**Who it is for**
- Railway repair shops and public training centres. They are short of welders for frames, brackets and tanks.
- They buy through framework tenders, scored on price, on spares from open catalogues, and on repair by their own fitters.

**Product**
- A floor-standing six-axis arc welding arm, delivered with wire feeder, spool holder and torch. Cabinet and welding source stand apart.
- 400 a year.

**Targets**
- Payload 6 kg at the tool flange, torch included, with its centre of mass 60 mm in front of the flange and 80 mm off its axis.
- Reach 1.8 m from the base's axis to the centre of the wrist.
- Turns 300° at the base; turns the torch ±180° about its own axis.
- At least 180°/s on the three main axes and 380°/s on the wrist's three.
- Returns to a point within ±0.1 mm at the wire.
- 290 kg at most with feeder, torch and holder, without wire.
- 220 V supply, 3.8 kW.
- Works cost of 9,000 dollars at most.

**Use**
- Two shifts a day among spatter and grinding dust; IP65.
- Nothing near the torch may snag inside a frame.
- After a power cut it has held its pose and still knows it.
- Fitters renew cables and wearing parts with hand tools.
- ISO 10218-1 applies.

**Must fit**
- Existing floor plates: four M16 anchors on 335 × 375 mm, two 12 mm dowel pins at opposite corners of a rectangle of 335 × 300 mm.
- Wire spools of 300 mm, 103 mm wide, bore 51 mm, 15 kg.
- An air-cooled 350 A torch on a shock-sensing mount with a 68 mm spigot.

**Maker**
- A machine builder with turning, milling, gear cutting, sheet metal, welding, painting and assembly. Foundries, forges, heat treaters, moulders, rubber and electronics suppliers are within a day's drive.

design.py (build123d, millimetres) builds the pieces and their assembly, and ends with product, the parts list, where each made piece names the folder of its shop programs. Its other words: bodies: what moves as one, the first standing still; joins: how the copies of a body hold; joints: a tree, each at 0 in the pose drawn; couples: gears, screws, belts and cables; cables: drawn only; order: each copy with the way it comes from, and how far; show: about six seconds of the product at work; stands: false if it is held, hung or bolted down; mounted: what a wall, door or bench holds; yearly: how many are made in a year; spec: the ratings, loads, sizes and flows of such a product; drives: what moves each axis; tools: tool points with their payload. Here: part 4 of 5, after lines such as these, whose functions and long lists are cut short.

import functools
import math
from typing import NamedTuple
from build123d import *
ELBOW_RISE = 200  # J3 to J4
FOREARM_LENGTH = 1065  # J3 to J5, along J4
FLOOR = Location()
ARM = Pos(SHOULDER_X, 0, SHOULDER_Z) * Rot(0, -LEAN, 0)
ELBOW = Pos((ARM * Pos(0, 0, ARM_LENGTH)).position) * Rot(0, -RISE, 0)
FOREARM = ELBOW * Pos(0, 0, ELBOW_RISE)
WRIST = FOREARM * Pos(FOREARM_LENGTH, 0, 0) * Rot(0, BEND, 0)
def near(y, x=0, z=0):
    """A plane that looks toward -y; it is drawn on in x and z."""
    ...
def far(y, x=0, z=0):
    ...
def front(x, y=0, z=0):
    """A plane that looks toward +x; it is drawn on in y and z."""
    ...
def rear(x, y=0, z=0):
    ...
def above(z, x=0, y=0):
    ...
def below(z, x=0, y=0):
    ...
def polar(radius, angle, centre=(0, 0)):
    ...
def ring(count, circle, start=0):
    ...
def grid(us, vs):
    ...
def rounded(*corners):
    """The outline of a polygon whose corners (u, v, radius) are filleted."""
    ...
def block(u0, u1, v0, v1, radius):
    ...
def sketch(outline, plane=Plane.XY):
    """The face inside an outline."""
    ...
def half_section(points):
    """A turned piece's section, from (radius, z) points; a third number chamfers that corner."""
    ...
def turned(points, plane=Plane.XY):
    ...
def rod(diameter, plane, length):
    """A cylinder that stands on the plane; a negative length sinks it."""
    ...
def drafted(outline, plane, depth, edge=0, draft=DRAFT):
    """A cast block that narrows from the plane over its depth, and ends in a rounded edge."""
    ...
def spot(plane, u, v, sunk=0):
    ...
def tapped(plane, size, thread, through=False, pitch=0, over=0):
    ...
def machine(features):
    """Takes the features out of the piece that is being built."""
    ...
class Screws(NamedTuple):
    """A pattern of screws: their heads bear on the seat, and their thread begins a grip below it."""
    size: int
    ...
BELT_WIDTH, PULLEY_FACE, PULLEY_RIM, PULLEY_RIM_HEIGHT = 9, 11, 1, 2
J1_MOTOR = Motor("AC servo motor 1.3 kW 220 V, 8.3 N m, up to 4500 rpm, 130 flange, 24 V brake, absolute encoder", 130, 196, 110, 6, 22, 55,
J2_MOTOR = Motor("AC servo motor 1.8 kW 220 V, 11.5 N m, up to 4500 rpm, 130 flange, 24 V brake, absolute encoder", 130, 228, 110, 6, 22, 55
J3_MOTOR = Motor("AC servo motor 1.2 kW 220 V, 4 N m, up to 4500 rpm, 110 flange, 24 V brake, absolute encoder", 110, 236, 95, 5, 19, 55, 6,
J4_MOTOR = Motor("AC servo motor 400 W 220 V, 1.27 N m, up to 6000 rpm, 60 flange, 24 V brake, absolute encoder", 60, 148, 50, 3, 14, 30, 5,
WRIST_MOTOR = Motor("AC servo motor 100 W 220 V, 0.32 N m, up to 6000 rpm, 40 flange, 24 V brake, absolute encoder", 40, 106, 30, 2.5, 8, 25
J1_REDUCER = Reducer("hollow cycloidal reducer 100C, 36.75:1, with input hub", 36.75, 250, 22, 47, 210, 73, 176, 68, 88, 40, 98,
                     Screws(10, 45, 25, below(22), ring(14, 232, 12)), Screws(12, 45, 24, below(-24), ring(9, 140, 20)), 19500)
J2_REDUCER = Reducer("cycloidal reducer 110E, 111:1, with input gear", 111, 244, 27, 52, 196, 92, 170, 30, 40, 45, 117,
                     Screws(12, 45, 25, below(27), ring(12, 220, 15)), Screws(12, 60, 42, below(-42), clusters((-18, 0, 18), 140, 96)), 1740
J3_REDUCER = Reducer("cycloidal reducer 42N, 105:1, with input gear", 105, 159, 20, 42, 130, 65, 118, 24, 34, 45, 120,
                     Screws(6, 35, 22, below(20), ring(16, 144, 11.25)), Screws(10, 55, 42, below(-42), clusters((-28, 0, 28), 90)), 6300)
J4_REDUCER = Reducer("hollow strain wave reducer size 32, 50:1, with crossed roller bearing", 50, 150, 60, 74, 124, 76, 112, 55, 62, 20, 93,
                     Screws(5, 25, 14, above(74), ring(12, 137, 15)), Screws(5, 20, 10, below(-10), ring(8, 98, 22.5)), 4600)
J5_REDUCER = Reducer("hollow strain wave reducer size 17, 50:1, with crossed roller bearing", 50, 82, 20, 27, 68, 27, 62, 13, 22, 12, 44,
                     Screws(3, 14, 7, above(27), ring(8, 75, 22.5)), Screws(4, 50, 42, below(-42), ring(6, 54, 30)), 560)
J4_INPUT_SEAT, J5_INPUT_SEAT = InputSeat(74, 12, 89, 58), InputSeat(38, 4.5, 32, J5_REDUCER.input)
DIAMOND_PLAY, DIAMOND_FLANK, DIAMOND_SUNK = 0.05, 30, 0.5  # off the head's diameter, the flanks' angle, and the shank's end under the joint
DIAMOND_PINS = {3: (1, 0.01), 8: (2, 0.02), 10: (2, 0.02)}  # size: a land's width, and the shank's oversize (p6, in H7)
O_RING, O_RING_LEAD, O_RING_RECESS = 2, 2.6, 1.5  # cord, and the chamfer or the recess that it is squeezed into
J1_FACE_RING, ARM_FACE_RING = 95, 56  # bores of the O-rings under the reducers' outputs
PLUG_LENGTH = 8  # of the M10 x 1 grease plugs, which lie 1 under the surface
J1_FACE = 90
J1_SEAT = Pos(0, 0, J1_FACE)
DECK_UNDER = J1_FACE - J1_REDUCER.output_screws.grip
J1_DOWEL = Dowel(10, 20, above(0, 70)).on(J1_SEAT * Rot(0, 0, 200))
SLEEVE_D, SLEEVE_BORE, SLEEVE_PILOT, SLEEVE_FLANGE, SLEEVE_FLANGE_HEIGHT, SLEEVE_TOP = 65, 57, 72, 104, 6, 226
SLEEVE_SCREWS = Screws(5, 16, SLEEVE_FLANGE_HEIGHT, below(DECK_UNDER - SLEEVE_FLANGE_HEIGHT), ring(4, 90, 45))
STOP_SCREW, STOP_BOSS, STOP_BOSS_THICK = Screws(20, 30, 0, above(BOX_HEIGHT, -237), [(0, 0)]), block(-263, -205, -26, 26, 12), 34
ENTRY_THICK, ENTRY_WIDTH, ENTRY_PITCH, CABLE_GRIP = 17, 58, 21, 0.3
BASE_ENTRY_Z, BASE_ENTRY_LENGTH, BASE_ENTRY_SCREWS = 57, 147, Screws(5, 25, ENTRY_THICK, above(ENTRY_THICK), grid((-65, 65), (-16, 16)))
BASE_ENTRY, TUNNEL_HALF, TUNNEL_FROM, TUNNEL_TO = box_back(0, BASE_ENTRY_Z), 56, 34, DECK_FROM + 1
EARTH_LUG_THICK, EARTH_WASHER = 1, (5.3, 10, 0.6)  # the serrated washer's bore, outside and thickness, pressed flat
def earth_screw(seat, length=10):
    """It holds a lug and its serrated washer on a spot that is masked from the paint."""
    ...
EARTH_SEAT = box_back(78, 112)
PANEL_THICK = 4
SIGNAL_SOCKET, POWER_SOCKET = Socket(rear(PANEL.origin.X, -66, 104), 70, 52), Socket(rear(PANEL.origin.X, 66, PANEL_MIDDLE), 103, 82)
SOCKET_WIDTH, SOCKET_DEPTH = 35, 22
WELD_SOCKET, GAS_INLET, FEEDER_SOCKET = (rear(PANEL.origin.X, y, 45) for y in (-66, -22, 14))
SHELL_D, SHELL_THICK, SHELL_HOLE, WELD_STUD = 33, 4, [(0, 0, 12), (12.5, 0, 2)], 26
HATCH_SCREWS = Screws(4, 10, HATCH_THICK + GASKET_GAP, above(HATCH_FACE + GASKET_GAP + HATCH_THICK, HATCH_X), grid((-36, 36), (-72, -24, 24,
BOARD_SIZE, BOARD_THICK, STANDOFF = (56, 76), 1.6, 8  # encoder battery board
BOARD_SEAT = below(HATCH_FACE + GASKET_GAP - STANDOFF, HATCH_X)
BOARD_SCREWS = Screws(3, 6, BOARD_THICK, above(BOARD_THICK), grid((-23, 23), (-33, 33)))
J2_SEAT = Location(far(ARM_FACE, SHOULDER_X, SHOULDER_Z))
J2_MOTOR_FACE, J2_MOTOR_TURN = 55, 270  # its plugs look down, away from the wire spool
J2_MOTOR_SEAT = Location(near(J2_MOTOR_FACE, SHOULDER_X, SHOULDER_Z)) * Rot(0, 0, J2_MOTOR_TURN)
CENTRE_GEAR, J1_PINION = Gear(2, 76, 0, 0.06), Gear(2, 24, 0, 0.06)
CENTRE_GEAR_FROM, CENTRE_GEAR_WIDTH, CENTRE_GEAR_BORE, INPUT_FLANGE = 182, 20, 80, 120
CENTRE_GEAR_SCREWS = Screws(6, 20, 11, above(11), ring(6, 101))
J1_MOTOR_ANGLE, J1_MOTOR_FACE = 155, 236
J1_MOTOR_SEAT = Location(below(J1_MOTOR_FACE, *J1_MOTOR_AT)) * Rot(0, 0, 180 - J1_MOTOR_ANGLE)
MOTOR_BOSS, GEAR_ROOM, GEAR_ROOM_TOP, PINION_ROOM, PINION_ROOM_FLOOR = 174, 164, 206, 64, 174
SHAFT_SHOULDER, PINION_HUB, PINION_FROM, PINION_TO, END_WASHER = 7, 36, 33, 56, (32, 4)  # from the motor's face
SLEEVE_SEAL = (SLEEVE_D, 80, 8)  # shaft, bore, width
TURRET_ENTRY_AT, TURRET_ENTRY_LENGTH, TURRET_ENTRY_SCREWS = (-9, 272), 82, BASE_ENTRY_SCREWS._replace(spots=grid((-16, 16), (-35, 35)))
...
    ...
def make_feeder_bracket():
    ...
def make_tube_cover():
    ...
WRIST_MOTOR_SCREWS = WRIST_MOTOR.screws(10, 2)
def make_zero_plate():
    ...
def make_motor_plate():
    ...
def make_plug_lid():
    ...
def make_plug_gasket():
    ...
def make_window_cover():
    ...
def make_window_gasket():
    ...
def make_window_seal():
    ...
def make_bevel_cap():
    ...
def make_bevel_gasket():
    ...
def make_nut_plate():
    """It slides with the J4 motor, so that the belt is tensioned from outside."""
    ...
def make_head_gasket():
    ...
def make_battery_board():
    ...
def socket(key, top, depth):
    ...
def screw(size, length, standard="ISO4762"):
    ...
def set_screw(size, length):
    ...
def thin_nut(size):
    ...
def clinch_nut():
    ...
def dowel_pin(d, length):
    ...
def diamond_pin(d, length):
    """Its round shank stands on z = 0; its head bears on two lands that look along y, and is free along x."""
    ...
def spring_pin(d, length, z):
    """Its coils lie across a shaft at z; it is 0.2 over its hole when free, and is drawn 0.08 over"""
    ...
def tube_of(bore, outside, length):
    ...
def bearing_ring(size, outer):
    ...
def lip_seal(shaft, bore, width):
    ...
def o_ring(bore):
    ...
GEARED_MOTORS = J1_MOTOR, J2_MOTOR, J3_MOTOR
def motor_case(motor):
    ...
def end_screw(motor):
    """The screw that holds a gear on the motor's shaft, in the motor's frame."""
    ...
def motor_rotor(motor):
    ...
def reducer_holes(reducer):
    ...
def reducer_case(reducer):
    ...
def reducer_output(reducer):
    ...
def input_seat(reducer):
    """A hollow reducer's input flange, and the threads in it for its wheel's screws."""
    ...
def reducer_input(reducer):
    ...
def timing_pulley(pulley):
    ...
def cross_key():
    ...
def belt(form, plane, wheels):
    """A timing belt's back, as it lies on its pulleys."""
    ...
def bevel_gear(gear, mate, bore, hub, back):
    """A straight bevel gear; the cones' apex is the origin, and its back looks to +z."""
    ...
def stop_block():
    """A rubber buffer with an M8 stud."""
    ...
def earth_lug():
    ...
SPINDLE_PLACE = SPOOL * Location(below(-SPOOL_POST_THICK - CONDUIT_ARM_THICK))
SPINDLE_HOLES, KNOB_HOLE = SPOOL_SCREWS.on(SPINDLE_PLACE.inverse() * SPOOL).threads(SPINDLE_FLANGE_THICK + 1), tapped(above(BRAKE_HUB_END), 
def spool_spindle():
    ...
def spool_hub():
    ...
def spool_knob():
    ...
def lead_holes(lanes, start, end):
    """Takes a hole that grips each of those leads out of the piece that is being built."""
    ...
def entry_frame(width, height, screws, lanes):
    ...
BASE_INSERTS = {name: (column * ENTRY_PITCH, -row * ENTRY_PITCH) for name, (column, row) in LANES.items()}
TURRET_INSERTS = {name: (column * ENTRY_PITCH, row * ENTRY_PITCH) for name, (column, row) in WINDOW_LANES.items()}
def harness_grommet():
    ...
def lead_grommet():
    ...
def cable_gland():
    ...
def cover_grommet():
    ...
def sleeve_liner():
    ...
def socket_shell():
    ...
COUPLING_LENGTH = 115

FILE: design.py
def conduit_coupling():
    """With the sleeve that keeps the conduit from kinking."""
    with BuildPart() as coupling:
        add(fitting(12, 10, 19, 8, 16, 44, 3))
        add(turned([(1.5, 44), (6, 44), (6, 90), (4.5, COUPLING_LENGTH), (1.5, COUPLING_LENGTH)]))
    return coupling.part


def v_ring():
    """As fitted: its lip runs on z = 0."""
    r = GUIDE_D / 2 - 0.5
    return turned([(r, -7.5), (r + 4, -7.5), (r + 5, -3.5), (r + 2, -3), (r + 5.5, 0.2), (r + 4.2, 0.2), (r, -2.5)])


@functools.cache
def insulating_bush():
    return turned([(3.1, 0), (7, 0), (7, -INSULATOR), (INSULATOR_HOLE / 2 - 0.1, -INSULATOR), (INSULATOR_HOLE / 2 - 0.1, 0.2 - INSULATOR - BRACKET_THICK), (3.1, 0.2 - INSULATOR - BRACKET_THICK)])


@functools.cache
def cable_clamp(cable, pitch):
    """A conduit holder; the cable runs along x."""
    half, outside, height = pitch / 2 + 6, cable / 2 + 3.5, CLAMP_HEIGHT if cable == WELD_CABLE else HARNESS_HEIGHT
    with BuildPart() as clamp:
        extrude(sketch(block(-11, 11, -half, half, 4)), CLAMP_FOOT)
        if cable == WELD_CABLE:
            extrude(sketch([(0, height, outside), (0, 4.5, 4)], front(-11)), 22)
            add([rod(2 * outside - 2, front(-20, 0, height), 40), rod(2 * outside + 2, front(-4, 0, height), 8)])
        else:
            extrude(sketch(rounded((-outside, 1, 0), (outside, 1, 0), (outside, height + outside, outside - 1), (-outside, height + outside, outside - 1)), front(-11)), 22)
        add(rod(cable + 0.4, front(-21, 0, height), 42), mode=Mode.SUBTRACT)
        machine(clamp_screws(Location(), pitch).clear())
    return clamp.part


def panel_connector(size):
    """Housing, hood and gland, mated."""
    half, screws = size.pitch / 2 - 5, size.screws()
    with BuildPart() as connector:
        extrude(sketch(block(-22, 22, -half - 10.5, half + 10.5, 4)), screws.grip)
        extrude(sketch(block(-21, 21, -half, half, 4), above(screws.grip)), 20)
        loft([sketch(block(-21, 21, -half, half, 4), above(25)), sketch(block(-17, 17, 4 - half, half - 10, 8), above(58))], ruled=True)
        add(turned([(0, 58), (14, 58), (14, 66), (12, 66), (12, 78, 3), (0, 78)], above(0, 0, -8)))
        extrude(sketch(block(-16, 16, 2 - size.window / 2, size.window / 2 - 2, 2)), -SOCKET_DEPTH)
        machine(screws.clear())
    return connector.part


@functools.cache
def fitting(thread, inside, across, height, body, length, bore=0):
    """A part that screws in: its thread, a hexagon and a round body."""
    with BuildPart() as part:
        add(rod(thread, Plane.XY, -inside))
        add(socket(across, height, height))
        if length:
            add(turned([(0, height), (body / 2, height), (body / 2, length, body / 8), (0, length)]))
        if bore:
            add(rod(bore, above(-inside), inside + max(length, height)), mode=Mode.SUBTRACT)
    return part.part


@functools.cache
def splitter():
    """A block of keyed plugs, where the harness branches: it comes in at the lower end."""
    wide, long = SPLITTER_HALF
    with BuildPart() as plugs:
        extrude(sketch(block(-wide - 11, wide + 11, -7, 7, 3)), SPLITTER_SCREWS.grip)
        extrude(sketch(block(-wide, wide, -long, long, 3)), SPLITTER_HEIGHT - 6)
        extrude([sketch(block(u - 7, u + 7, v - 5, v + 5, 1.5)) for u, v in SPLITTER_PLUGS.values()], SPLITTER_HEIGHT)
        machine(SPLITTER_SCREWS.clear())
    return plugs.part


def band_end():
    """The moulding in which the flat cable parts into its four round leads."""
    with BuildPart() as end:
        extrude(sketch(block(-BAND_WIDTH / 2 - 2, BAND_WIDTH / 2 + 1.5, -6, BAND_END_RISE + 6, 3)), BAND_END_THICK)
        machine(BAND_END_SCREWS.clear())
    return end.part


def roll_socket():
    """The socket, and the flat cable's plug in it; its potted nose shuts the leads' holes."""
    half = (NECK_TO - NECK_FROM) / 2
    with BuildPart() as pair:
        extrude(sketch(block(0.5 - half, half - 0.1, -ROLL_SOCKET_HALF, ROLL_SOCKET_HALF, 1)), ROLL_SOCKET_THICK)
        machine(ROLL_SOCKET_SCREWS.clear())
    return pair.part


@functools.cache
def duct_clip(length, holes=True):
    """It springs over the duct, and carries the row of leads or their plug."""
    (y, high), *_, (_, low) = WRIST_ROW.values()
    with BuildPart() as clip:
        extrude(sketch([(0, 0, DUCT_D / 2 + 2), (y + 1, high, 6), (y + 1, low, 6)]), length)
        add([rod(DUCT_D, Plane.XY, length), Solid.make_box(20, 46, length, above(0, 10, -23))], mode=Mode.SUBTRACT)
        if holes:
            lead_holes(WRIST_ROW, 0, length)
    return clip.part


@functools.cache
def standoff():
    with BuildPart() as post:
        add(socket(5.5, STANDOFF, STANDOFF))
        add(rod(3, Plane.XY, STANDOFF), mode=Mode.SUBTRACT)
    return post.part


FEEDER_FOOT = SHELF + BRACKET_THICK + INSULATOR
FEEDER_MOTOR_PLANE = Plane(Location(near(-30, *FEEDER_GEAR[:2])) * Rot(0, 0, FEEDER_MOTOR_ANGLE) * Location(front(54, -17)))
FEEDER_MOTOR_SCREWS = Screws(5, 50, 40, FEEDER_MOTOR_PLANE.offset(40), ring(2, 46))
FEEDER_LID = near(-58, *FEEDER_GEAR[:2])
FEEDER_LID_SCREWS = Screws(4, 12, 4, FEEDER_LID.offset(4), ring(4, 70, 20), "ISO7380")
FEEDER_KNOB, FEEDER_OUTLET, FEEDER_INLET = above(250, -116, -13), front(FEEDER_TO, 0, ELBOW_RISE), rear(FEEDER_FROM, 0, ELBOW_RISE)
FEEDER_HOLES = [*FEEDER_SCREWS.threads(13), *FEEDER_MOTOR_SCREWS.threads(), *FEEDER_LID_SCREWS.threads(), tapped(FEEDER_KNOB, 8, 14), tapped(FEEDER_OUTLET, 12, 12, pitch=1), tapped(FEEDER_INLET, 10, 12, pitch=1)]


def feeder_body():
    """Foot, roll plate, worm gear case, four feed rolls and the pressure arm."""
    x, z, r = FEEDER_GEAR
    with BuildPart() as body:
        extrude(sketch(block(FEEDER_FROM + 4, -168, -54, 32, 6), above(FEEDER_FOOT)), 12)
        extrude(sketch(rounded((FEEDER_FROM, FEEDER_FOOT + 4, 4), (-126, FEEDER_FOOT + 4, 8), (FEEDER_TO, 176, 8), (FEEDER_TO, 236, 8), (-150, 252, 10), (FEEDER_FROM, 240, 10)), near(-6)), 14)
        extrude(sketch(block(FEEDER_FROM, FEEDER_FROM + 18, 184, 216, 3), near(14)), 22)
        extrude(sketch(block(FEEDER_TO - 20, FEEDER_TO, 180, 220, 3), near(18)), 26)
        add(drafted([(x, z, r)], near(-18), -18 - FEEDER_LID.origin.Y, 6))
        add(rod(14, FEEDER_KNOB, -30))
        add(rod(54, FEEDER_MOTOR_PLANE, -76))
        add([rod(34, far(-6, u, ELBOW_RISE + v), 14) for u, v in grid((-208, -160), (-17.5, 17.5))])
        add(rod(16, Plane((-150, -36, 222), (0, 1, 0), (0.82, 0, -0.57)), 46))
        extrude(sketch(block(-176, -128, 196, 238, 6), near(-18)), 24)
        add(rod(72, FEEDER_MOTOR_PLANE, 60), mode=Mode.SUBTRACT)
        machine(FEEDER_HOLES)
    return body.part


def feeder_motor():
    with BuildPart() as motor:
        add(turned([(0, 0), (33, 0), (33, 70), (35, 70), (35, 122, 5), (0, 122)], FEEDER_MOTOR_PLANE))
        machine(FEEDER_MOTOR_SCREWS.clear(90))
    return motor.part


def feeder_lid():
    with BuildPart() as lid:
        ears = [circle for k, at in enumerate(FEEDER_LID_SCREWS.spots) for circle in ((*at, 7), (*polar(30, 65 + 90 * k), 6))]
        add([drafted(ears, FEEDER_LID, FEEDER_LID_SCREWS.grip, 1.5), rod(12, FEEDER_LID, FEEDER_LID_SCREWS.grip + 2)])
        machine(FEEDER_LID_SCREWS.clear())
    return lid.part


def feeder_knob():
    return turned([(0, -11), (4, -11), (4, 0), (6, 0), (6, 6), (10, 6), (10, 42, 4), (0, 42)])


def feeder_outlet():
    return turned([(2, -10), (6, -10), (6, 0), (17, 0), (17, 20, 2), (12, 22), (12, 46, 1), (2, 46)])


def feeder_inlet():
    return turned([(1.5, -10), (5, -10), (5, 0), (7, 0), (7, 16), (10, 18), (10, 52, 3), (6, 56), (7, 110), (4, 140), (1.5, 140)])


SENSOR_HOLES = [*[hole for screws in SENSOR_SCREWS for hole in screws.on(ALONG_X.inverse()).threads()], tapped(above(SENSOR[-1][1]), 16, 16, pitch=1)]


def shock_sensor():
    with BuildPart() as sensor:
        revolve(half_section([(0, ADAPTER_RECESS), (SENSOR_SPIGOT / 2, ADAPTER_RECESS, 1), (SENSOR_SPIGOT / 2, ADAPTER_TO), (40, ADAPTER_TO), (40, SENSOR[0][1]), *SENSOR, (0, SENSOR[-1][1])]), Axis.Z)
        machine(SENSOR_HOLES)
    return sensor.part


NECK_TIP = Pos(NECK_BEND_X, 0, -NECK_BEND_RADIUS) * Rot(0, NECK_ANGLE, 0) * Pos(NECK_END, 0, NECK_BEND_RADIUS) * ALONG_X
TIP_SOCKET = tapped(Plane(NECK_TIP), 10, 12, pitch=1)


def torch_neck():
    with BuildPart() as neck:
        add(rod(NECK_D, front(SENSOR[-1][1]), NECK_BEND_X - SENSOR[-1][1]))
        revolve(sketch([(0, 0, NECK_D / 2)], front(NECK_BEND_X)), Axis((NECK_BEND_X, 0, -NECK_BEND_RADIUS), (0, 1, 0)), NECK_ANGLE)
        add([rod(NECK_D, Plane(NECK_TIP), -NECK_END), rod(16, front(SENSOR[-1][1]), -14)])
        machine([TIP_SOCKET])
    return neck.part


def tip_holder():
    """Gas diffuser and contact tip."""
    return turned([(0.6, -10), (5, -10), (5, 0), (8.5, 0), (8.5, 16), (7.5, 16), (7.5, 34), (4, 40), (3, 16 + NOZZLE_LENGTH - 2), (0.6, 16 + NOZZLE_LENGTH - 2)])


def gas_nozzle():
    return turned([(7.5, 16), (9.5, 16), (9.5, 34), (11, 36), (11, 6 + NOZZLE_LENGTH), (9, 16 + NOZZLE_LENGTH), (7.5, 16 + NOZZLE_LENGTH)])


# ---------------------------------------------------------------- Where the turning parts stand: gears in mesh, keys and flats in line
J1_INPUT = J1_SEAT * Rot(0, 0, J1_MOTOR_ANGLE + 180 / CENTRE_GEAR.teeth)
CENTRE_GEAR_PLACE = J1_INPUT * Pos(0, 0, CENTRE_GEAR_FROM - J1_FACE)
J4_PULLEY_PLACE, J5_PULLEY_PLACE = ELBOW * J4_SEAT * Pos(0, 0, J4_INPUT_SEAT.z + J4_PULLEY.hub_length), FOREARM * J5_SEAT * Pos(0, 0, J5_INPUT_SEAT.z)
J4_MOTOR_PULLEY_PLACE, J5_MOTOR_PULLEY_PLACE, J6_MOTOR_PULLEY_PLACE = (seat * Pos(0, 0, motor.pilot_height + 1 + pulley.hub_length) for seat, motor, pulley in (
    (ELBOW * J4_MOTOR_SEAT, J4_MOTOR, J4_MOTOR_PULLEY), (FOREARM * J5_MOTOR_SEAT, WRIST_MOTOR, J5_MOTOR_PULLEY), (FOREARM * J6_MOTOR_SEAT, WRIST_MOTOR, J6_MOTOR_PULLEY)))
J5_CASE_SEAT, J6_CASE_SEAT = (seat * Rot(0, 0, 180) for seat in (J5_MOTOR_SEAT, J6_MOTOR_SEAT))  # their plugs look toward the elbow
PINION_TURN = 180 / J6_PINION.teeth
CROSS_TURN = 180 / BEVEL_PINION.teeth - (PINION_TURN - 360 / BEVEL_GEAR.teeth) * BEVEL_GEAR.teeth / BEVEL_PINION.teeth
PINION, CROSS = WRIST * PINION_PLACE * Rot(0, 0, PINION_TURN), WRIST * CROSS_PLACE * Rot(0, 0, CROSS_TURN)
J6_PULLEY_PLACE = CROSS * Pos(0, 0, CROSS_JOURNAL + J6_PULLEY.hub_length)
ROLL, TOOL = FOREARM * ALONG_X, WRIST * ALONG_X
J4_WHEELS = [(0, ELBOW_RISE, J4_PULLEY.radius), (*J4_MOTOR_AT, J4_MOTOR_PULLEY.radius)]
J5_WHEELS = [(FOREARM_LENGTH, 0, J5_PULLEY.radius), (*J5_MOTOR_AT, J5_MOTOR_PULLEY.radius)]
J6_WHEELS = [(FOREARM_LENGTH, 0, J6_PULLEY.radius), (*J6_MOTOR_AT, J6_MOTOR_PULLEY.radius)]
CROSS_BEARINGS = [WRIST * Location(near(BEVEL_ROOM_FLOOR)), FOREARM * J5_SEAT * Pos(0, 0, J5_REDUCER.input_to - SMALL_BEARING[2]), PINION * Pos(0, 0, PINION_BEARING_X)]
TUBE_COVERS = [FOREARM * Location(near(-TUBE_ACROSS / 2, x)) * Rot(0, 0, turn) for x, turn in zip(TUBE_COVER_X, (0, 180))]
# place, and the sheet that it stands on with its thickness
SHEET_CLAMPS = [(TURRET_CLAMP, "Turret cover-1", COVER_THICK), *[(ARM * place, "Harness guard-1", GUARD_THICK) for place in GUARD_CLAMPS],
                *[(ELBOW * place, "Junction plate-1", JUNCTION_THICK) for place in JUNCTION_CLAMPS]]
CLINCH_NUTS = [(place * Location(below(-thickness, 0, side * CLAMP_PITCH / 2)), sheet) for place, sheet, thickness in SHEET_CLAMPS for side in (-1, 1)]
EARTH_SEATS = [Location(EARTH_SEAT), ARM * Location(ARM_EARTH_SEAT), ELBOW * Location(PLATE_EARTH_SEAT)]
SHELL_PLACES = [Location(WELD_SOCKET), Location(WELD_SOCKET) * Location(below(-PANEL_THICK))]
LEAD_SEAL = FOREARM * Location(LEAD_WAY.offset(-LEAD_SEAL_DEPTH))
FEED_CLAMPS = [ELBOW * place for place in (*BOX_CLAMPS, BRACKET_CLAMP)]

# Every screw, set screw and plug goes in with medium thread-locker, which also seals the holes that go through a plate.
# name: the link's frame, and the screw patterns
SCREWS = {
    "J1 output screw": (FLOOR, [J1_REDUCER.output_screws.on(J1_SEAT)]),
    "Sleeve screw": (FLOOR, [SLEEVE_SCREWS]),
    "Earth screw": (FLOOR, [earth_screw(EARTH_SEAT)]),
    "Stop post": (FLOOR, [STOP_SCREW]),
    "Base entry screw": (Location(BASE_ENTRY), [BASE_ENTRY_SCREWS]),
    "Turret entry screw": (Location(TURRET_ENTRY), [TURRET_ENTRY_SCREWS]),
    "Connector plate screw": (FLOOR, [PANEL_ALL_SCREWS]),
    "Hatch screw": (FLOOR, [HATCH_SCREWS]),
    "Connector screw": (FLOOR, SOCKET_FIXINGS),
    "Standoff screw": (FLOOR, [STANDOFF_SCREWS]),
    "Board screw": (FLOOR, [BOARD_SCREWS._replace(length=5).on(Location(BOARD_SEAT))]),
    "J1 case screw": (FLOOR, [J1_REDUCER.case_screws.on(J1_SEAT)]),
    "Centre gear screw": (CENTRE_GEAR_PLACE, [CENTRE_GEAR_SCREWS]),
    "J1 end screw": (J1_MOTOR_SEAT, [J1_END_SCREW]),
    "J1 motor screw": (FLOOR, [J1_MOTOR_SCREWS]),
    "J2 case screw": (J2_SEAT, [J2_REDUCER.case_screws]),
    "J2 motor screw": (FLOOR, [J2_MOTOR_SCREWS]),
    "J2 end screw": (J2_MOTOR_SEAT, [end_screw(J2_MOTOR)]),
    "Turret cover screw": (FLOOR, [COVER_SCREWS]),
    "Turret clamp screw": (FLOOR, [clamp_screws(TURRET_CLAMP)]),
    "Post clamp screw": (FLOOR, [clamp_screws(POST_CLAMP)]),
    "Tie plate screw": (FLOOR, [TIE_SCREWS]),
    "Spool screw": (SPOOL, [SPOOL_SCREWS]),
    "Spool post screw": (FLOOR, [SPOOL_POST_SCREWS]),
    "J2 output screw": (ARM * J2_OUTPUT, [J2_REDUCER.output_screws]),
    "J3 output screw": (ARM * J3_OUTPUT, [J3_REDUCER.output_screws]),
    "Harness clamp screw": (ARM, HARNESS_SCREWS),
    "Guard screw": (ARM, [GUARD_SCREWS]),
    "Arm earth screw": (ARM, [earth_screw(ARM_EARTH_SEAT)]),
    "Guard clamp screw": (ARM, [clamp_screws(place) for place in GUARD_CLAMPS]),
    "J3 case screw": (ELBOW * J3_SEAT, [J3_REDUCER.case_screws]),
    "J3 motor screw": (ELBOW, [J3_MOTOR_SCREWS]),
    "J3 end screw": (ELBOW * J3_MOTOR_SEAT, [end_screw(J3_MOTOR)]),
    "J4 case screw": (ELBOW * J4_SEAT, [J4_REDUCER.case_screws]),
    "J4 motor screw": (ELBOW, [J4_MOTOR_SCREWS]),
    "J4 pulley screw": (J4_PULLEY_PLACE, [J4_PULLEY.screws]),
    "Belt lid screw": (ELBOW, [LID_SCREWS]),
    "Junction screw": (ELBOW, [JUNCTION_SCREWS]),
    "Junction clamp screw": (ELBOW, [clamp_screws(place) for place in JUNCTION_CLAMPS]),
    "Plug block screw": (ELBOW * ELBOW_SPLITTER, [SPLITTER_SCREWS]),
    "Band end screw": (ELBOW * Location(BAND_END), [BAND_END_SCREWS]),
    "Feed clamp screw": (FLOOR, [clamp_screws(place) for place in FEED_CLAMPS]),
    "Plate earth screw": (ELBOW, [earth_screw(PLATE_EARTH_SEAT, 5)]),
    "Bracket screw": (ELBOW, [BRACKET_SCREWS]),
    "Feeder screw": (ELBOW, [FEEDER_SCREWS]),
    "Feeder motor screw": (ELBOW, [FEEDER_MOTOR_SCREWS]),
    "Feeder lid screw": (ELBOW, [FEEDER_LID_SCREWS]),
    "J4 output screw": (FOREARM * J4_OUTPUT, [J4_REDUCER.output_screws]),
    "Roll socket screw": (FOREARM * Location(ROLL_SOCKET), [ROLL_SOCKET_SCREWS]),
    "Roll flange screw": (FOREARM, [ROLL_SCREWS]),
    "Zero plate screw": (FOREARM, [ZERO_SCREWS]),
    "Tube screw": (FOREARM, [TUBE_SCREWS]),
    "Tube cover screw": (FOREARM, TUBE_COVER_HOLES),
    "Head screw": (FOREARM, [HEAD_TOP_SCREWS, HEAD_LOW_SCREWS]),
    "J5 case screw": (FOREARM * J5_SEAT, [J5_REDUCER.case_screws]),
    "J5 motor screw": (FOREARM * J5_MOTOR_SEAT, [WRIST_MOTOR_SCREWS]),
    "J6 motor screw": (FOREARM * J6_MOTOR_SEAT, [WRIST_MOTOR_SCREWS]),
    "J5 plate screw": (FOREARM, [J5_PLATE_SCREWS]),
    "J6 plate screw": (FOREARM, [J6_PLATE_SCREWS]),
    "Head cover screw": (FOREARM, [HEAD_SCREWS]),
    "Plug lid screw": (FOREARM, [PLUG_LID_SCREWS]),
    "Window screw": (FOREARM, [WINDOW_SCREWS]),
    "J5 pulley screw": (J5_PULLEY_PLACE, [J5_PULLEY.screws]),
    "J5 output screw": (WRIST * J5_OUTPUT, [J5_REDUCER.output_screws]),
    "Wrist cap screw": (WRIST, [CAP_SCREWS]),
    "Outer clamp screw": (WRIST, [OUTER_CLAMP_SCREWS]),
    "Inner clamp screw": (WRIST, [INNER_CLAMP_SCREWS]),
    "Bevel cap screw": (WRIST, [BEVEL_CAP_SCREWS]),
    "Tool screw": (WRIST, [TOOL_SCREWS]),
    "Sensor screw": (WRIST, SENSOR_SCREWS),
}
# name: size, length, place
SET_SCREWS = {f"{name} set screw": (*pulley.set_screw[:2], place * pulley.set_screw_place()) for name, pulley, place in (
    ("J4 motor", J4_MOTOR_PULLEY, J4_MOTOR_PULLEY_PLACE), ("J5 motor", J5_MOTOR_PULLEY, J5_MOTOR_PULLEY_PLACE), ("J6 pulley", J6_PULLEY, J6_PULLEY_PLACE), ("J6 motor", J6_MOTOR_PULLEY, J6_MOTOR_PULLEY_PLACE))}

SET_SCREWS["Bush set screw"] = 3, 8, WRIST * Location(BUSH_LOCK.offset(BUSH_SECTION[-2][0] + 8 - CAP_OUTLINE[1][2]))
DOWELS = {"J1 dowel": (FLOOR, [J1_DOWEL]), "J2 dowel": (ARM * J2_OUTPUT, [J2_DOWEL]), "J3 dowel": (ARM * J3_OUTPUT, [J3_DOWEL]),
          "Tube dowel": (FOREARM, TUBE_DOWELS), "Cap dowel": (WRIST, CAP_DOWELS[:1]), "Cap diamond pin": (WRIST, CAP_DOWELS[1:]),
          "Tool dowel": (WRIST, [TOOL_DOWEL]), "Roll dowel": (FOREARM, [ROLL_DOWEL])}
DIAMOND_DOWELS = "J1 dowel", "J2 dowel", "J3 dowel", "Cap diamond pin"
GREASE_PLUGS = [*[Location(port.plane) for port in (*J1_PORTS, *J2_PORTS)], ELBOW * Location(J3_PORT.plane)]
# name: thread, and the back of the sheet that the fitting is screwed into
LOCK_NUTS = {name: (size, Location(plane) * Location(below(-thickness))) for name, size, plane, thickness in (
    ("Welding socket nut", 16, WELD_SOCKET, PANEL_THICK + SHELL_THICK), ("Gas inlet nut", 12, GAS_INLET, PANEL_THICK), ("Feeder socket nut", 16, FEEDER_SOCKET, PANEL_THICK), ("Coupling nut", 12, CONDUIT_INLET, CONDUIT_ARM_THICK))}


def screws(name):
    frame, patterns = SCREWS[name]
    return [frame * place * screw(p.size, p.length, p.standard) for p in patterns for place in p.places()]


def grub(name):
    size, length, place = SET_SCREWS[name]
    return place * set_screw(size, length)


def lock_nut(name):
    size, place = LOCK_NUTS[name]
    return place * thin_nut(size)


def dowels(name):
    (frame, pins), form = DOWELS[name], diamond_pin if name in DIAMOND_DOWELS else dowel_pin
    return [frame * place * form(pin.d, pin.length) for pin in pins for place in pin.places()]


def seal_under(place, bore):
    """An O-ring in the recess under a reducer's output."""
    return place * Pos(0, 0, -O_RING_RECESS / 2) * o_ring(bore)


def seal_on(place, pilot, z):
    """An O-ring round a pilot, against the flange behind it."""
    return place * Pos(0, 0, z + O_RING / 2) * o_ring(pilot)


if __name__ == "__main__":
    tube_cover, motor_plate, j2_cluster_plate, j3_cluster_plate = make_tube_cover(), make_motor_plate(), make_j2_cluster_plate(), make_j3_cluster_plate()
    window_seal = make_window_seal()
    assembly = Compound(children=[
        FLOOR * make_base(),  # Base-1
        Pos(0, 0, DECK_UNDER) * make_cable_sleeve(),  # Cable sleeve-1
        Pos(0, 0, SLEEVE_TOP) * sleeve_liner(),  # Sleeve liner-1
        seal_on(FLOOR, SLEEVE_PILOT, DECK_UNDER),  # Sleeve O-ring-1
        seal_under(J1_SEAT, J1_FACE_RING),  # J1 output O-ring-1
        Location(BASE_ENTRY) * entry_frame(BASE_ENTRY_LENGTH, ENTRY_WIDTH, BASE_ENTRY_SCREWS, BASE_INSERTS),  # Base grommet-1
        *[place * earth_lug() for place in EARTH_SEATS],  # Earth lug
        *[place * Pos(0, 0, EARTH_LUG_THICK) * tube_of(*EARTH_WASHER) for place in EARTH_SEATS],  # Earth washer
        FLOOR * make_connector_gasket(),  # Connector gasket-1
        FLOOR * make_connector_plate(),  # Connector plate-1
        Location(SIGNAL_SOCKET.place) * panel_connector(SIGNAL_SOCKET),  # Panel connector-1
        Location(POWER_SOCKET.place) * panel_connector(POWER_SOCKET),  # Power connector-1
        *[place * socket_shell() for place in SHELL_PLACES],  # Socket shell
        Location(WELD_SOCKET.offset(SHELL_THICK)) * fitting(16, WELD_STUD, 27, 6, 25, 46),  # Welding socket-1
        Location(GAS_INLET) * fitting(12, 14, 17, 6, 9, 30, 5),  # Gas inlet-1
        Location(FEEDER_SOCKET) * fitting(16, 14, 22, 4, 20, 36),  # Feeder socket-1
        FLOOR * make_hatch_gasket(),  # Hatch gasket-1
        FLOOR * make_hatch_lid(),  # Hatch lid-1
        *[Location(spot(BOARD_SEAT, *at, STANDOFF)) * standoff() for at in BOARD_SCREWS.spots],  # Standoff
        Location(BOARD_SEAT) * make_battery_board(),  # Battery board-1
        J1_SEAT * reducer_output(J1_REDUCER),  # J1 reducer output-1
        J1_SEAT * reducer_case(J1_REDUCER),  # J1 reducer case-1
        J1_INPUT * reducer_input(J1_REDUCER),  # J1 reducer input-1
        seal_on(J1_SEAT, J1_REDUCER.body, J1_REDUCER.flange_to),  # J1 reducer O-ring-1
        CENTRE_GEAR_PLACE * make_centre_gear(),  # Centre gear-1
        FLOOR * make_turret(),  # Turret-1
        Location(TURRET_ENTRY) * entry_frame(ENTRY_WIDTH, TURRET_ENTRY_LENGTH, TURRET_ENTRY_SCREWS, TURRET_INSERTS),  # Turret grommet-1
        *[place * Pos(0, 0, -1) * set_screw(10, PLUG_LENGTH) for place in GREASE_PLUGS],  # Grease plug
        Pos(0, 0, GEAR_ROOM_TOP) * lip_seal(*SLEEVE_SEAL),  # Sleeve seal-1
        J1_MOTOR_SEAT * motor_case(J1_MOTOR),  # J1 motor-1
        J1_MOTOR_SEAT * motor_rotor(J1_MOTOR),  # J1 rotor-1
        *[seal_on(seat, J1_MOTOR.pilot, 0) for seat in (J1_MOTOR_SEAT, J2_MOTOR_SEAT)],  # Motor O-ring
        J1_MOTOR_SEAT * make_j1_pinion(),  # J1 pinion-1
        J1_MOTOR_SEAT * Pos(0, 0, PINION_TO) * make_end_washer(),  # End washer-1
        J2_SEAT * reducer_case(J2_REDUCER),  # J2 reducer case-1
        J2_SEAT * Rot(0, 0, -J2_MOTOR_TURN) * reducer_input(J2_REDUCER),  # J2 reducer input-1
        ARM * J2_OUTPUT * reducer_output(J2_REDUCER),  # J2 reducer output-1
        seal_on(J2_SEAT, J2_REDUCER.body, J2_REDUCER.flange_to),  # J2 reducer O-ring-1
        J2_MOTOR_SEAT * motor_case(J2_MOTOR),  # J2 motor-1
        J2_MOTOR_SEAT * motor_rotor(J2_MOTOR),  # J2 rotor-1
        *[place * stop_block() for place in (Location(FRONT_STOP), Location(REAR_STOP), ELBOW * Location(ELBOW_STOP), ELBOW * Location(BACK_STOP))],  # Bumper
        FLOOR * make_turret_cover(),  # Turret cover-1
        Location(near(COVER_FACE, *COVER_HOLE[:2])) * cover_grommet(),  # Cover grommet-1
        FLOOR * make_tie_plate(),  # Tie plate-1
        FLOOR * make_spool_post(),  # Spool post-1
        FLOOR * make_spool_hub_plate(),  # Spool hub plate-1
        FLOOR * make_conduit_arm(),  # Conduit arm-1
        SPINDLE_PLACE * spool_spindle(),  # Spool spindle-1
        SPINDLE_PLACE * spool_hub(),  # Spool hub-1
        SPINDLE_PLACE * Pos(0, 0, BRAKE_HUB_END) * spool_knob(),  # Spool knob-1
        Location(CONDUIT_INLET) * conduit_coupling(),  # Conduit coupling-1
        *[place * cable_clamp(WELD_CABLE, CLAMP_PITCH) for place in (*(clamp[0] for clamp in SHEET_CLAMPS), POST_CLAMP, *FEED_CLAMPS)],  # Cable clamp
        *[place * clinch_nut() for place, _ in CLINCH_NUTS],  # Clinch nut
        ARM * make_lower_arm(),  # Lower arm-1
        *[ARM * place * j2_cluster_plate for place in J2_CLUSTERS],  # J2 cluster plate
        *[ARM * place * j3_cluster_plate for place in J3_CLUSTERS],  # J3 cluster plate
        *[seal_under(ARM * place, ARM_FACE_RING) for place in (J2_OUTPUT, J3_OUTPUT)],  # Arm O-ring
        *[ARM * Location(port) * fitting(10, 8, 13, 5, 7, 14) for port in ARM_PORTS],  # Grease nipple
        *[ARM * place * cable_clamp(HARNESS, HARNESS_PITCH) for place in HARNESS_CLAMPS],  # Harness clamp
        ARM * make_harness_guard(),  # Harness guard-1
        *[ARM * place * Pos(0, 0, -EARTH_WASHER[2]) * tube_of(*EARTH_WASHER) for place in GUARD_SCREWS.places()],  # Guard washer
        ARM * J3_OUTPUT * reducer_output(J3_REDUCER),  # J3 reducer output-1
        ELBOW * J3_SEAT * reducer_case(J3_REDUCER),  # J3 reducer case-1
        ELBOW * J3_SEAT * Rot(0, 0, -J3_MOTOR_TURN) * reducer_input(J3_REDUCER),  # J3 reducer input-1
        seal_on(ELBOW * J3_SEAT, J3_REDUCER.body, J3_REDUCER.flange_to),  # J3 reducer O-ring-1
        ELBOW * make_elbow_housing(),  # Elbow housing-1
        ELBOW * J3_MOTOR_SEAT * motor_case(J3_MOTOR),  # J3 motor-1
        ELBOW * J3_MOTOR_SEAT * motor_rotor(J3_MOTOR),  # J3 rotor-1
        seal_on(ELBOW * J3_MOTOR_SEAT, J3_MOTOR.pilot, 0),  # J3 motor O-ring-1
        ELBOW * J4_SEAT * reducer_case(J4_REDUCER),  # J4 reducer case-1
        ELBOW * J4_SEAT * reducer_input(J4_REDUCER),  # J4 reducer input-1
        FOREARM * J4_OUTPUT * reducer_output(J4_REDUCER),  # J4 reducer output-1
        ELBOW * J4_MOTOR_SEAT * motor_case(J4_MOTOR),  # J4 motor-1
        ELBOW * J4_MOTOR_SEAT * motor_rotor(J4_MOTOR),  # J4 rotor-1
        ELBOW * make_nut_plate(),  # Nut plate-1
        J4_PULLEY_PLACE * timing_pulley(J4_PULLEY),  # J4 pulley-1
        J4_MOTOR_PULLEY_PLACE * timing_pulley(J4_MOTOR_PULLEY),  # J4 motor pulley-1
        ELBOW * belt(J4_PULLEY.belt, front(J4_BELT_X), J4_WHEELS),  # J4 belt-1
        ELBOW * make_lid_gasket(),  # Lid gasket-1
        ELBOW * make_belt_lid(),  # Belt lid-1
        ROLL * Pos(0, 0, LID_PLANE.origin.X) * v_ring(),  # Lid seal-1
        ROLL * Pos(0, 0, ROLL_BEARING_X) * bearing_ring(ROLL_BEARING, True),  # Roll bearing outer-1
        ROLL * Pos(0, 0, ROLL_BEARING_X) * bearing_ring(ROLL_BEARING, False),  # Roll bearing inner-1
        ROLL * Pos(0, 0, BARREL_TO - ROLL_SEAL[2]) * lip_seal(*ROLL_SEAL),  # Roll seal-1
        ELBOW * Location(ELBOW_GLAND) * cable_gland(),  # Cable gland-1
        ELBOW * Location(HARNESS_ENTRY) * harness_grommet(),  # Harness grommet-1
        ELBOW * make_junction_gasket(),  # Junction gasket-1
        ELBOW * make_junction_plate(),  # Junction plate-1
        ELBOW * ELBOW_SPLITTER * splitter(),  # Plug block-1
        ELBOW * Location(BAND_END) * band_end(),  # Band end-1
        *[ELBOW * Pos(*at, ELBOW_TAIL) * tube_of(8.4, 20, SHELF - ELBOW_TAIL) for at in BRACKET_SCREWS.spots],  # Bracket spacer
        ELBOW * make_feeder_bracket(),  # Feeder bracket-1
        *[ELBOW * place * insulating_bush() for place in FEEDER_SCREWS.places()],  # Insulating bush
        *[ELBOW * place * Pos(0, 0, -FEEDER_SCREWS.grip) * tube_of(6.2, 18, INSULATOR) for place in FEEDER_SCREWS.places()],  # Insulating washer
        ELBOW * feeder_body(),  # Feeder body-1
        ELBOW * feeder_motor(),  # Feeder motor-1
        ELBOW * feeder_lid(),  # Feeder gear lid-1
        ELBOW * Location(FEEDER_KNOB) * feeder_knob(),  # Feeder knob-1
        ELBOW * Location(FEEDER_OUTLET) * feeder_outlet(),  # Feeder outlet-1
        ELBOW * Location(FEEDER_INLET) * feeder_inlet(),  # Feeder inlet-1
        ROLL * make_roll_shaft(),  # Roll shaft-1
        ROLL * make_guide_tube(),  # Guide tube-1
        FOREARM * Location(ROLL_SOCKET) * roll_socket(),  # Roll socket-1
        ROLL * make_cable_duct(),  # Cable duct-1
        *[ROLL * Pos(0, 0, x) * duct_clip(CLIP_LENGTH) for x in CLIPS_X],  # Lead clip
        ROLL * Pos(0, 0, DUCT_PLUG_X) * duct_clip(DUCT_PLUG_LENGTH, False),  # Forearm plug-1
        LEAD_SEAL * lead_grommet(),  # Lead grommet-1
        FOREARM * make_roll_flange(),  # Roll flange-1
        FOREARM * make_zero_plate(),  # Zero plate-1
        FOREARM * make_forearm_tube(),  # Forearm tube-1
        *[place * tube_cover for place in TUBE_COVERS],  # Tube cover
        *[FOREARM * Location(near(WINDOW_SEAL_THICK - TUBE_ACROSS / 2, x)) * window_seal for x in TUBE_WINDOWS_X],  # Window seal
        FOREARM * make_forearm_head(),  # Forearm head-1
        FOREARM * make_head_gasket(),  # Head gasket-1
        FOREARM * make_head_cover(),  # Head cover-1
        FOREARM * make_plug_lid(),  # Plug lid-1
        FOREARM * make_plug_gasket(),  # Plug gasket-1
        FOREARM * make_window_gasket(),  # Window gasket-1
        FOREARM * make_window_cover(),  # Window cover-1
        *[FOREARM * seat * motor_plate for seat in (J5_MOTOR_SEAT, J6_MOTOR_SEAT)],  # Motor plate
        *[FOREARM * place * Pos(0, 0, -J6_PLATE_SCREWS.grip) * tube_of(4.3, 8, J6_MOTOR_LIFT) for place in J6_PLATE_SCREWS.places()],  # Motor spacer
        *[FOREARM * seat * motor_case(WRIST_MOTOR) for seat in (J5_CASE_SEAT, J6_CASE_SEAT)],  # Wrist motor
        *[FOREARM * seat * motor_rotor(WRIST_MOTOR) for seat in (J5_MOTOR_SEAT, J6_MOTOR_SEAT)],  # Wrist rotor
        J5_MOTOR_PULLEY_PLACE * timing_pulley(J5_MOTOR_PULLEY),  # J5 motor pulley-1
        J6_MOTOR_PULLEY_PLACE * timing_pulley(J6_MOTOR_PULLEY),  # J6 motor pulley-1
        FOREARM * belt(J5_PULLEY.belt, near(J5_BELT_Y), J5_WHEELS),  # J5 belt-1
        FOREARM * belt(J6_PULLEY.belt, near(J6_BELT_Y), J6_WHEELS),  # J6 belt-1
        J5_PULLEY_PLACE * timing_pulley(J5_PULLEY),  # J5 pulley-1
        J6_PULLEY_PLACE * timing_pulley(J6_PULLEY),  # J6 pulley-1
        FOREARM * J5_SEAT * reducer_case(J5_REDUCER),  # J5 reducer case-1
        FOREARM * J5_SEAT * reducer_input(J5_REDUCER),  # J5 reducer input-1
        WRIST * J5_OUTPUT * reducer_output(J5_REDUCER),  # J5 reducer output-1
        WRIST * make_wrist_housing(),  # Wrist housing-1
        CROSS * make_cross_shaft(),  # Cross shaft-1
        CROSS * cross_key(),  # Cross shaft key-1
        CROSS * bevel_gear(BEVEL_PINION, BEVEL_GEAR, BEVEL_PINION_BORE, 12, BEVEL_PINION_BACK),  # Bevel pinion-1
        PINION * bevel_gear(BEVEL_GEAR, BEVEL_PINION, SMALL_BEARING[0], 16, BEVEL_GEAR_BACK),  # Bevel gear-1
        PINION * make_pinion_shaft(),  # Pinion shaft-1
        *[place * bearing_ring(SMALL_BEARING, True) for place in CROSS_BEARINGS],  # Small bearing outer
        *[place * bearing_ring(SMALL_BEARING, False) for place in CROSS_BEARINGS],  # Small bearing inner
        PINION * Pos(0, 0, NOSE_BEARING_X) * bearing_ring(NOSE_BEARING, True),  # Nose bearing outer-1
        PINION * Pos(0, 0, NOSE_BEARING_X) * bearing_ring(NOSE_BEARING, False),  # Nose bearing inner-1
        *[place * tube_of(*SMALL_SHIM) for place in (CROSS_BEARINGS[0] * Pos(0, 0, SMALL_BEARING[2]), PINION * Pos(0, 0, PINION_FLOOR))],  # Small shim
        PINION * Pos(0, 0, NOSE_BEARING_X + NOSE_BEARING[2]) * tube_of(*NOSE_SHIM),  # Nose shim-1
        WRIST * BUSH_PLACE * make_eccentric_bush(),  # Eccentric bush-1
        WRIST * make_bevel_gasket(),  # Bevel gasket-1
        WRIST * make_bevel_cap(),  # Bevel cap-1
        *[TOOL * Pos(0, 0, x) * bearing_ring(FLANGE_BEARING, True) for x in FLANGE_BEARINGS_X],  # Flange bearing outer
        *[TOOL * Pos(0, 0, x) * bearing_ring(FLANGE_BEARING, False) for x in FLANGE_BEARINGS_X],  # Flange bearing inner
        TOOL * make_inner_clamp_ring(),  # Inner clamp ring-1
        TOOL * make_outer_clamp_ring(),  # Outer clamp ring-1
        TOOL * make_tool_flange(),  # Tool flange-1
        WRIST * make_wrist_cap(),  # Wrist cap-1
        TOOL * Pos(0, 0, CAP_SEAL_X) * lip_seal(*TOOL_SEAL),  # Flange seal-1
        TOOL * make_torch_adapter(),  # Torch adapter-1
        TOOL * make_insulating_disc(),  # Insulating disc-1
        TOOL * shock_sensor(),  # Shock sensor-1
        TOOL * Pos(0, 0, ADAPTER_TO) * tube_of(80, 90, SENSOR[0][1] - ADAPTER_TO),  # Sensor ring-1
        WRIST * torch_neck(),  # Torch neck-1
        WRIST * NECK_TIP * tip_holder(),  # Tip holder-1
        WRIST * NECK_TIP * gas_nozzle(),  # Gas nozzle-1
        *screws("J1 output screw"),  # J1 output screw
        *screws("Sleeve screw"),  # Sleeve screw
        *screws("Earth screw"),  # Earth screw
        *screws("Stop post"),  # Stop post
        *screws("Base entry screw"),  # Base entry screw
        *screws("Turret entry screw"),  # Turret entry screw
        *screws("Connector plate screw"),  # Connector plate screw
        *screws("Hatch screw"),  # Hatch screw
        *screws("Connector screw"),  # Connector screw
        *screws("Standoff screw"),  # Standoff screw
        *screws("Board screw"),  # Board screw
        *screws("J1 case screw"),  # J1 case screw
        *screws("Centre gear screw"),  # Centre gear screw
        *screws("J1 end screw"),  # J1 end screw
        *screws("J1 motor screw"),  # J1 motor screw
        *screws("J2 case screw"),  # J2 case screw
        *screws("J2 motor screw"),  # J2 motor screw
        *screws("J2 end screw"),  # J2 end screw
        *screws("Turret cover screw"),  # Turret cover screw
        *screws("Turret clamp screw"),  # Turret clamp screw
        *screws("Post clamp screw"),  # Post clamp screw
        *screws("Tie plate screw"),  # Tie plate screw
        *screws("Spool screw"),  # Spool screw

        *screws("Spool post screw"),  # Spool post screw
        *screws("J2 output screw"),  # J2 output screw
        *screws("J3 output screw"),  # J3 output screw
        *screws("Harness clamp screw"),  # Harness clamp screw
        *screws("Guard screw"),  # Guard screw
        *screws("Arm earth screw"),  # Arm earth screw
        *screws("Guard clamp screw"),  # Guard clamp screw
        *screws("J3 case screw"),  # J3 case screw
        *screws("J3 motor screw"),  # J3 motor screw
        *screws("J3 end screw"),  # J3 end screw
        *screws("J4 case screw"),  # J4 case screw
        *screws("J4 motor screw"),  # J4 motor screw
        *screws("J4 pulley screw"),  # J4 pulley screw
        *screws("Belt lid screw"),  # Belt lid screw
        *screws("Junction screw"),  # Junction screw
        *screws("Junction clamp screw"),  # Junction clamp screw
        *screws("Plug block screw"),  # Plug block screw
        *screws("Band end screw"),  # Band end screw
        *screws("Feed clamp screw"),  # Feed clamp screw
        *screws("Plate earth screw"),  # Plate earth screw
        *screws("Bracket screw"),  # Bracket screw
        *screws("Feeder screw"),  # Feeder screw
        *screws("Feeder motor screw"),  # Feeder motor screw
        *screws("Feeder lid screw"),  # Feeder lid screw
        *screws("J4 output screw"),  # J4 output screw
        *screws("Roll socket screw"),  # Roll socket screw
        *screws("Roll flange screw"),  # Roll flange screw
        *screws("Zero plate screw"),  # Zero plate screw
        *screws("Tube screw"),  # Tube screw
        *screws("Tube cover screw"),  # Tube cover screw
        *screws("Head screw"),  # Head screw
        *screws("J5 case screw"),  # J5 case screw
        *screws("J5 motor screw"),  # J5 motor screw
        *screws("J6 motor screw"),  # J6 motor screw
        *screws("J5 plate screw"),  # J5 plate screw
        *screws("J6 plate screw"),  # J6 plate screw
        *screws("Head cover screw"),  # Head cover screw
        *screws("Plug lid screw"),  # Plug lid screw
        *screws("Window screw"),  # Window screw
        *screws("J5 pulley screw"),  # J5 pulley screw
        *screws("J5 output screw"),  # J5 output screw
        *screws("Wrist cap screw"),  # Wrist cap screw
        *screws("Outer clamp screw"),  # Outer clamp screw
        *screws("Inner clamp screw"),  # Inner clamp screw
        *screws("Bevel cap screw"),  # Bevel cap screw
        *screws("Tool screw"),  # Tool screw
        *screws("Sensor screw"),  # Sensor screw
        grub("J4 motor set screw"),  # J4 motor set screw-1
        grub("J5 motor set screw"),  # J5 motor set screw-1
        grub("J6 pulley set screw"),  # J6 pulley set screw-1
        grub("J6 motor set screw"),  # J6 motor set screw-1
        grub("Bush set screw"),  # Bush set screw-1
        lock_nut("Welding socket nut"),  # Welding socket nut-1
        lock_nut("Gas inlet nut"),  # Gas inlet nut-1
        lock_nut("Feeder socket nut"),  # Feeder socket nut-1
        lock_nut("Coupling nut"),  # Coupling nut-1
        *dowels("J1 dowel"),  # J1 dowel
        *dowels("J2 dowel"),  # J2 dowel
        *dowels("J3 dowel"),  # J3 dowel
        *dowels("Tube dowel"),  # Tube dowel
        *dowels("Cap dowel"),  # Cap dowel
        *dowels("Cap diamond pin"),  # Cap diamond pin
        *dowels("Tool dowel"),  # Tool dowel
        *dowels("Roll dowel"),  # Roll dowel
        PINION * spring_pin(*BEVEL_PINS[BEVEL_GEAR]),  # Bevel gear pin-1
        CROSS * spring_pin(*BEVEL_PINS[BEVEL_PINION]),  # Bevel pinion pin-1
    ])


# ---------------------------------------------------------------- The product
def at(frame, *point):
    return [round(v, 3) for v in (frame * Pos(*point)).position]


def way(frame, *direction):
    return [round(v, 6) for v in ((frame * Pos(*direction)).position - frame.position).normalized()]


COUNTS = {"Socket shell": 2, "Earth lug": 3, "Earth washer": 3, "Guard washer": len(GUARD_SCREWS.spots), "J2 cluster plate": 3, "J3 cluster plate": 3, "Lead clip": len(CLIPS_X), "Small shim": 2,
          "Standoff": 4, "Harness clamp": 2, "Grease nipple": 2, "Arm O-ring": 2, "Insulating bush": 4, "Insulating washer": 4, "Motor spacer": 4, "Bracket spacer": 4, "Tube cover": 2, "Window seal": 2, "Clinch nut": len(CLINCH_NUTS), "Motor plate": 2, "Wrist motor": 2,
          "Flange bearing outer": 2, "Flange bearing inner": 2, **{name: sum(len(p.spots) for p in patterns) for name, (_, patterns) in SCREWS.items()},
          **{name: len(pins) for name, (_, pins) in DOWELS.items()}}


def copies(*names):
    """All copies of each piece that is named without a number."""
    return [copy for name in names for copy in ([name] if name.rpartition("-")[2].isdigit() else [f"{name}-{k + 1}" for k in range(COUNTS.get(name, 1))])]


def made(material, finish, *names):
    return {name: {"folder": name.lower().replace(" ", "_"), "material": material, "finish": finish} for name in names}


def thread_list(holes):
    return [{"male": False, "d": h.tap, "pitch": h.pitch, "from": at(Location(h.plane), 0, 0, 0), "to": at(Location(h.plane), 0, 0, -h.thread)} for h in holes if h.tap]


def stud(size, length, pitch, plane=Plane.XY):
    return [{**thread, "male": True} for thread in thread_list([tapped(plane, size, length, pitch=pitch)])]


def bought(name, finish, material, grams, threads=()):
    return {"bought": name, "finish": finish, "material": material, "grams": round(grams, 1), **({"threads": threads} if threads else {})}


def motor_parts(case, rotor, motor):
    return {case: bought(motor.name, "black paint", "aluminium", 0.75 * motor.grams),
            rotor: bought(motor.name, "steel", "steel", 0.25 * motor.grams, thread_list(end_screw(motor).threads()) if motor in GEARED_MOTORS else ())}


def reducer_parts(axis, reducer):
    share = 0.08 if reducer.name.startswith("hollow") else 0.03
    return {f"{axis} reducer case": bought(reducer.name, "blackened steel", "steel", (0.48 - share) * reducer.grams),
            f"{axis} reducer output": bought(reducer.name, "steel", "steel", 0.52 * reducer.grams, thread_list(reducer_holes(reducer))),
            f"{axis} reducer input": bought(reducer.name, "steel", "steel", share * reducer.grams, thread_list(input_seat(reducer)[1]))}


def pulley_part(pulley, grams):
    fixing = f"keyway {pulley.key}" if pulley.key else f"{len(pulley.screws.spots)} screw holes"
    return bought(f"timing pulley {pulley.belt.name}, {pulley.teeth} teeth, {BELT_WIDTH} wide, bore {pulley.bore}, {fixing}", "aluminium", "aluminium", grams, thread_list(pulley.holes()))


def dowel_part(name, pin):
    if name in DIAMOND_DOWELS:
        return bought(f"hardened diamond locating pin {pin.d} p6 x {pin.length}, head {pin.d - DIAMOND_PLAY:g} with lands of {DIAMOND_PINS[pin.d][0]}", "steel", "steel", 0.005 * pin.d ** 2 * pin.length)
    return {"bought": f"ISO2338 {pin.d}x{pin.length}"}


def bevel_part(gear):
    return bought(f"straight bevel gear, module 1, {gear.teeth} hardened teeth lapped with its mate, bored and cross-drilled", "blackened steel", "steel", gear.teeth ** 2 / 45)


WHITE, BLACK = "#ececee paint", "#141416 paint"
PIECES = {
    **made("ductile iron", BLACK, "Base"),
    **made("aluminium A356", WHITE, "Turret", "Lower arm", "Elbow housing", "Forearm tube", "Forearm head", "Head cover", "Wrist housing"),  # the foundry delivers them in temper T6
    **made("aluminium 6061-T6", WHITE, "Roll flange", "Wrist cap"), **made("aluminium 5052-H32", WHITE, "Tube cover", "Bevel cap", "Belt lid", "Plug lid"),
    **made("aluminium 6061-T6", "aluminium", "Guide tube"), **made("structural steel S355", WHITE, "J2 cluster plate", "J3 cluster plate"),
    **made("mild steel S235", BLACK, "Connector plate", "Turret cover", "Tie plate", "Spool post", "Spool hub plate", "Conduit arm", "Harness guard", "Junction plate", "Feeder bracket", "Zero plate",
           "Hatch lid", "Window cover"),
    **made("mild steel S235", "zinc steel", "Motor plate", "Nut plate"), **made("steel C45", "blackened steel", "Cable sleeve", "End washer", "Outer clamp ring", "Inner clamp ring", "Eccentric bush"),
    **made("alloy steel 42CrMo4", "blackened steel", "Roll shaft", "Cross shaft", "Centre gear", "J1 pinion"),
    **made("case-hardening steel 16MnCr5", "steel", "Pinion shaft", "Tool flange"),
    **made("rubber NBR", "black rubber", "Connector gasket", "Junction gasket", "Lid gasket", "Head gasket", "Bevel gasket", "Hatch gasket", "Plug gasket", "Window gasket", "Window seal"),
    **made("phenolic laminate", "black plastic", "Torch adapter", "Insulating disc", "Cable duct"), **made("FR4", "green", "Battery board"),
    **motor_parts("J1 motor", "J1 rotor", J1_MOTOR), **motor_parts("J2 motor", "J2 rotor", J2_MOTOR), **motor_parts("J3 motor", "J3 rotor", J3_MOTOR),
    **motor_parts("J4 motor", "J4 rotor", J4_MOTOR), **motor_parts("Wrist motor", "Wrist rotor", WRIST_MOTOR),
    **reducer_parts("J1", J1_REDUCER), **reducer_parts("J2", J2_REDUCER), **reducer_parts("J3", J3_REDUCER), **reducer_parts("J4", J4_REDUCER), **reducer_parts("J5", J5_REDUCER),
    **{name: {"bought": f"ORING {bore}x{O_RING}"} for name, bore in (("J1 reducer O-ring", J1_REDUCER.body), ("J2 reducer O-ring", J2_REDUCER.body), ("J3 reducer O-ring", J3_REDUCER.body),
                                                                       ("Motor O-ring", J1_MOTOR.pilot), ("J3 motor O-ring", J3_MOTOR.pilot), ("Sleeve O-ring", SLEEVE_PILOT), ("J1 output O-ring", J1_FACE_RING), ("Arm O-ring", ARM_FACE_RING))},
    **{name: bought("lip seal {} x {} x {} NBR".format(*size), "black rubber", "rubber NBR", size[1] / 3) for name, size in (("Sleeve seal", SLEEVE_SEAL), ("Roll seal", ROLL_SEAL), ("Flange seal", TOOL_SEAL))},
    **{f"{name} bearing {side}": {"bought": "BEARING 688"} for name in ("Small", "Nose") for side in ("outer", "inner")},  # the pinion shaft's two, Small bearing 3 and the Nose bearing, with C3 clearance
    **{f"{name} bearing {side}": bought(kind, "steel", "steel", grams / 2)
       for name, kind, grams in (("Roll", "ball bearing 6816-2RS", 150), ("Flange", "sealed angular contact ball bearing 71811-2RZ, matched pair", 84)) for side in ("outer", "inner")},
    **{f"{axis} belt": bought(f"timing belt {form.name}, {length} long, {BELT_WIDTH} wide", "black rubber", "rubber CR", length * form.pitch / 125)
       for axis, form, length in (("J4", J4_PULLEY.belt, 510), ("J5", J5_PULLEY.belt, 660), ("J6", J6_PULLEY.belt, 813))},
    "J4 pulley": pulley_part(J4_PULLEY, 60), "J4 motor pulley": pulley_part(J4_MOTOR_PULLEY, 70), "J5 pulley": pulley_part(J5_PULLEY, 32),
    "J5 motor pulley": pulley_part(J5_MOTOR_PULLEY, 24), "J6 pulley": pulley_part(J6_PULLEY, 102), "J6 motor pulley": pulley_part(J6_MOTOR_PULLEY, 16),
    "Cross shaft key": bought("parallel key DIN 6885 A 3 x 3 x 8", "steel", "steel", 0.5),
    **{name: bought("shim ring {} x {} x {}".format(*size), "steel", "steel", 0.2) for name, size in (("Small shim", SMALL_SHIM), ("Nose shim", NOSE_SHIM))},
    "Bevel gear": bevel_part(BEVEL_GEAR), "Bevel pinion": bevel_part(BEVEL_PINION),
    "Panel connector": bought("heavy rectangular connector 6B with hood, 42 contacts and earth, 50 V 5 A", "#5d6165 paint", "aluminium", 380),
    "Power connector": bought("heavy rectangular connector 16B with hood, 400 V, 9 contacts of 40 A, 12 of 10 A and earth", "#5d6165 paint", "aluminium", 620),
    "Welding socket": bought("welding current panel socket 400 A in an insulating jacket", "#3a3a3c plastic", "brass", 150, stud(16, WELD_STUD, 1.5)),
    "Socket shell": bought("insulating shell of the welding socket", "#3a3a3c plastic", "PA6-GF30", 5),
    "Base grommet": bought("split cable entry frame 147 x 58 with slit inserts and gasket, IP65", "black plastic", "PA6", 160),
    "Turret grommet": bought("split cable entry frame 82 x 58 with slit inserts and gasket, IP65", "black plastic", "PA6", 90),
    "Sleeve liner": bought("insulating bushing with rounded lip, for a bore of 57", "#e4dfcf plastic", "PA6", 24), "Cover grommet": bought("grommet 16 for a hole of 24", "black rubber", "rubber NBR", 4),
    **{name: bought("spool hub for D300 with adjustable friction brake and drive pin", "black plastic", material, grams, thread_list(holes))
       for name, material, grams, holes in (("Spool spindle", "aluminium", 330, SPINDLE_HOLES), ("Spool hub", "PA6-GF30", 260, [KNOB_HOLE]))},
    "Gas inlet": bought("bulkhead hose fitting for shielding gas", "brass", "brass", 30, stud(12, 14, 1)),
    "Feeder socket": bought("round panel connector, 7 pins, 48 V 5 A", "#3a3a3c plastic", "zinc", 45, stud(16, 14, 1.5)),
    "Conduit coupling": bought("insulated wire conduit quick coupling", "black plastic", "brass", 50, stud(12, 10, 1)),
    "Cable gland": bought("cable gland M25 x 1.5 with a slit insert for four leads", "black plastic", "PA6", 20, stud(GLAND_THREAD, 9, 1.5)),
    "Grease nipple": bought("grease nipple M10 x 1", WHITE, "steel", 9, stud(10, 8, 1)),
    "Bumper": bought("rubber buffer 36 x 36 x 24, 70 Shore A, with M8 stud", "black rubber", "rubber NR", 60, stud(8, 11, 1.25)),
    "Standoff": bought(f"hexagon spacer M3 x {STANDOFF}", "brass", "brass", 1.3, [{"male": False, "d": 3, "pitch": 0.5, "from": [0, 0, STANDOFF], "to": [0, 0, 0]}]),
    "Cable clamp": bought("conduit holder 16", "#2a2b2e plastic", "PA6", 14), "Harness clamp": bought(f"conduit holder {HARNESS}", "black plastic", "PA6", 34),
    "Plug block": bought("block of keyed plugs with earth terminals, 250 V 25 A", "#e4dfcf plastic", "PA6", 110), "Motor spacer": bought(f"spacer sleeve 4.3 x 8 x {J6_MOTOR_LIFT}", "zinc steel", "steel", 2.8),
    "Band end": bought(f"moulded end of a flat rolling cable {BAND_WIDTH} x {BAND_THICK}, 12 cores of 0.25 mm2 for 300 V and 6 screened pairs, with four plugged leads", "black plastic", "PA6", 60),
    "Roll socket": bought("keyed flat cable socket with its plug and four potted leads, 24 poles, 250 V 4 A", "black plastic", "PA6", 25),
    "Forearm plug": bought(f"keyed in-line plug and socket, 24 poles, 250 V 4 A, IP65, on a clip for a tube of {DUCT_D}", "black plastic", "PA6", 30),
    "Lead clip": bought(f"clip for four leads on a tube of {DUCT_D}", "black plastic", "PA6", 5),
    "Earth lug": bought("ring terminal M5 for 2.5 mm2", "tin", "copper", 1.5),
    **{name: bought("serrated lock washer DIN 6798 A 5.3", finish, "spring steel", 0.3) for name, finish in (("Earth washer", "zinc steel"), ("Guard washer", "blackened steel"))},
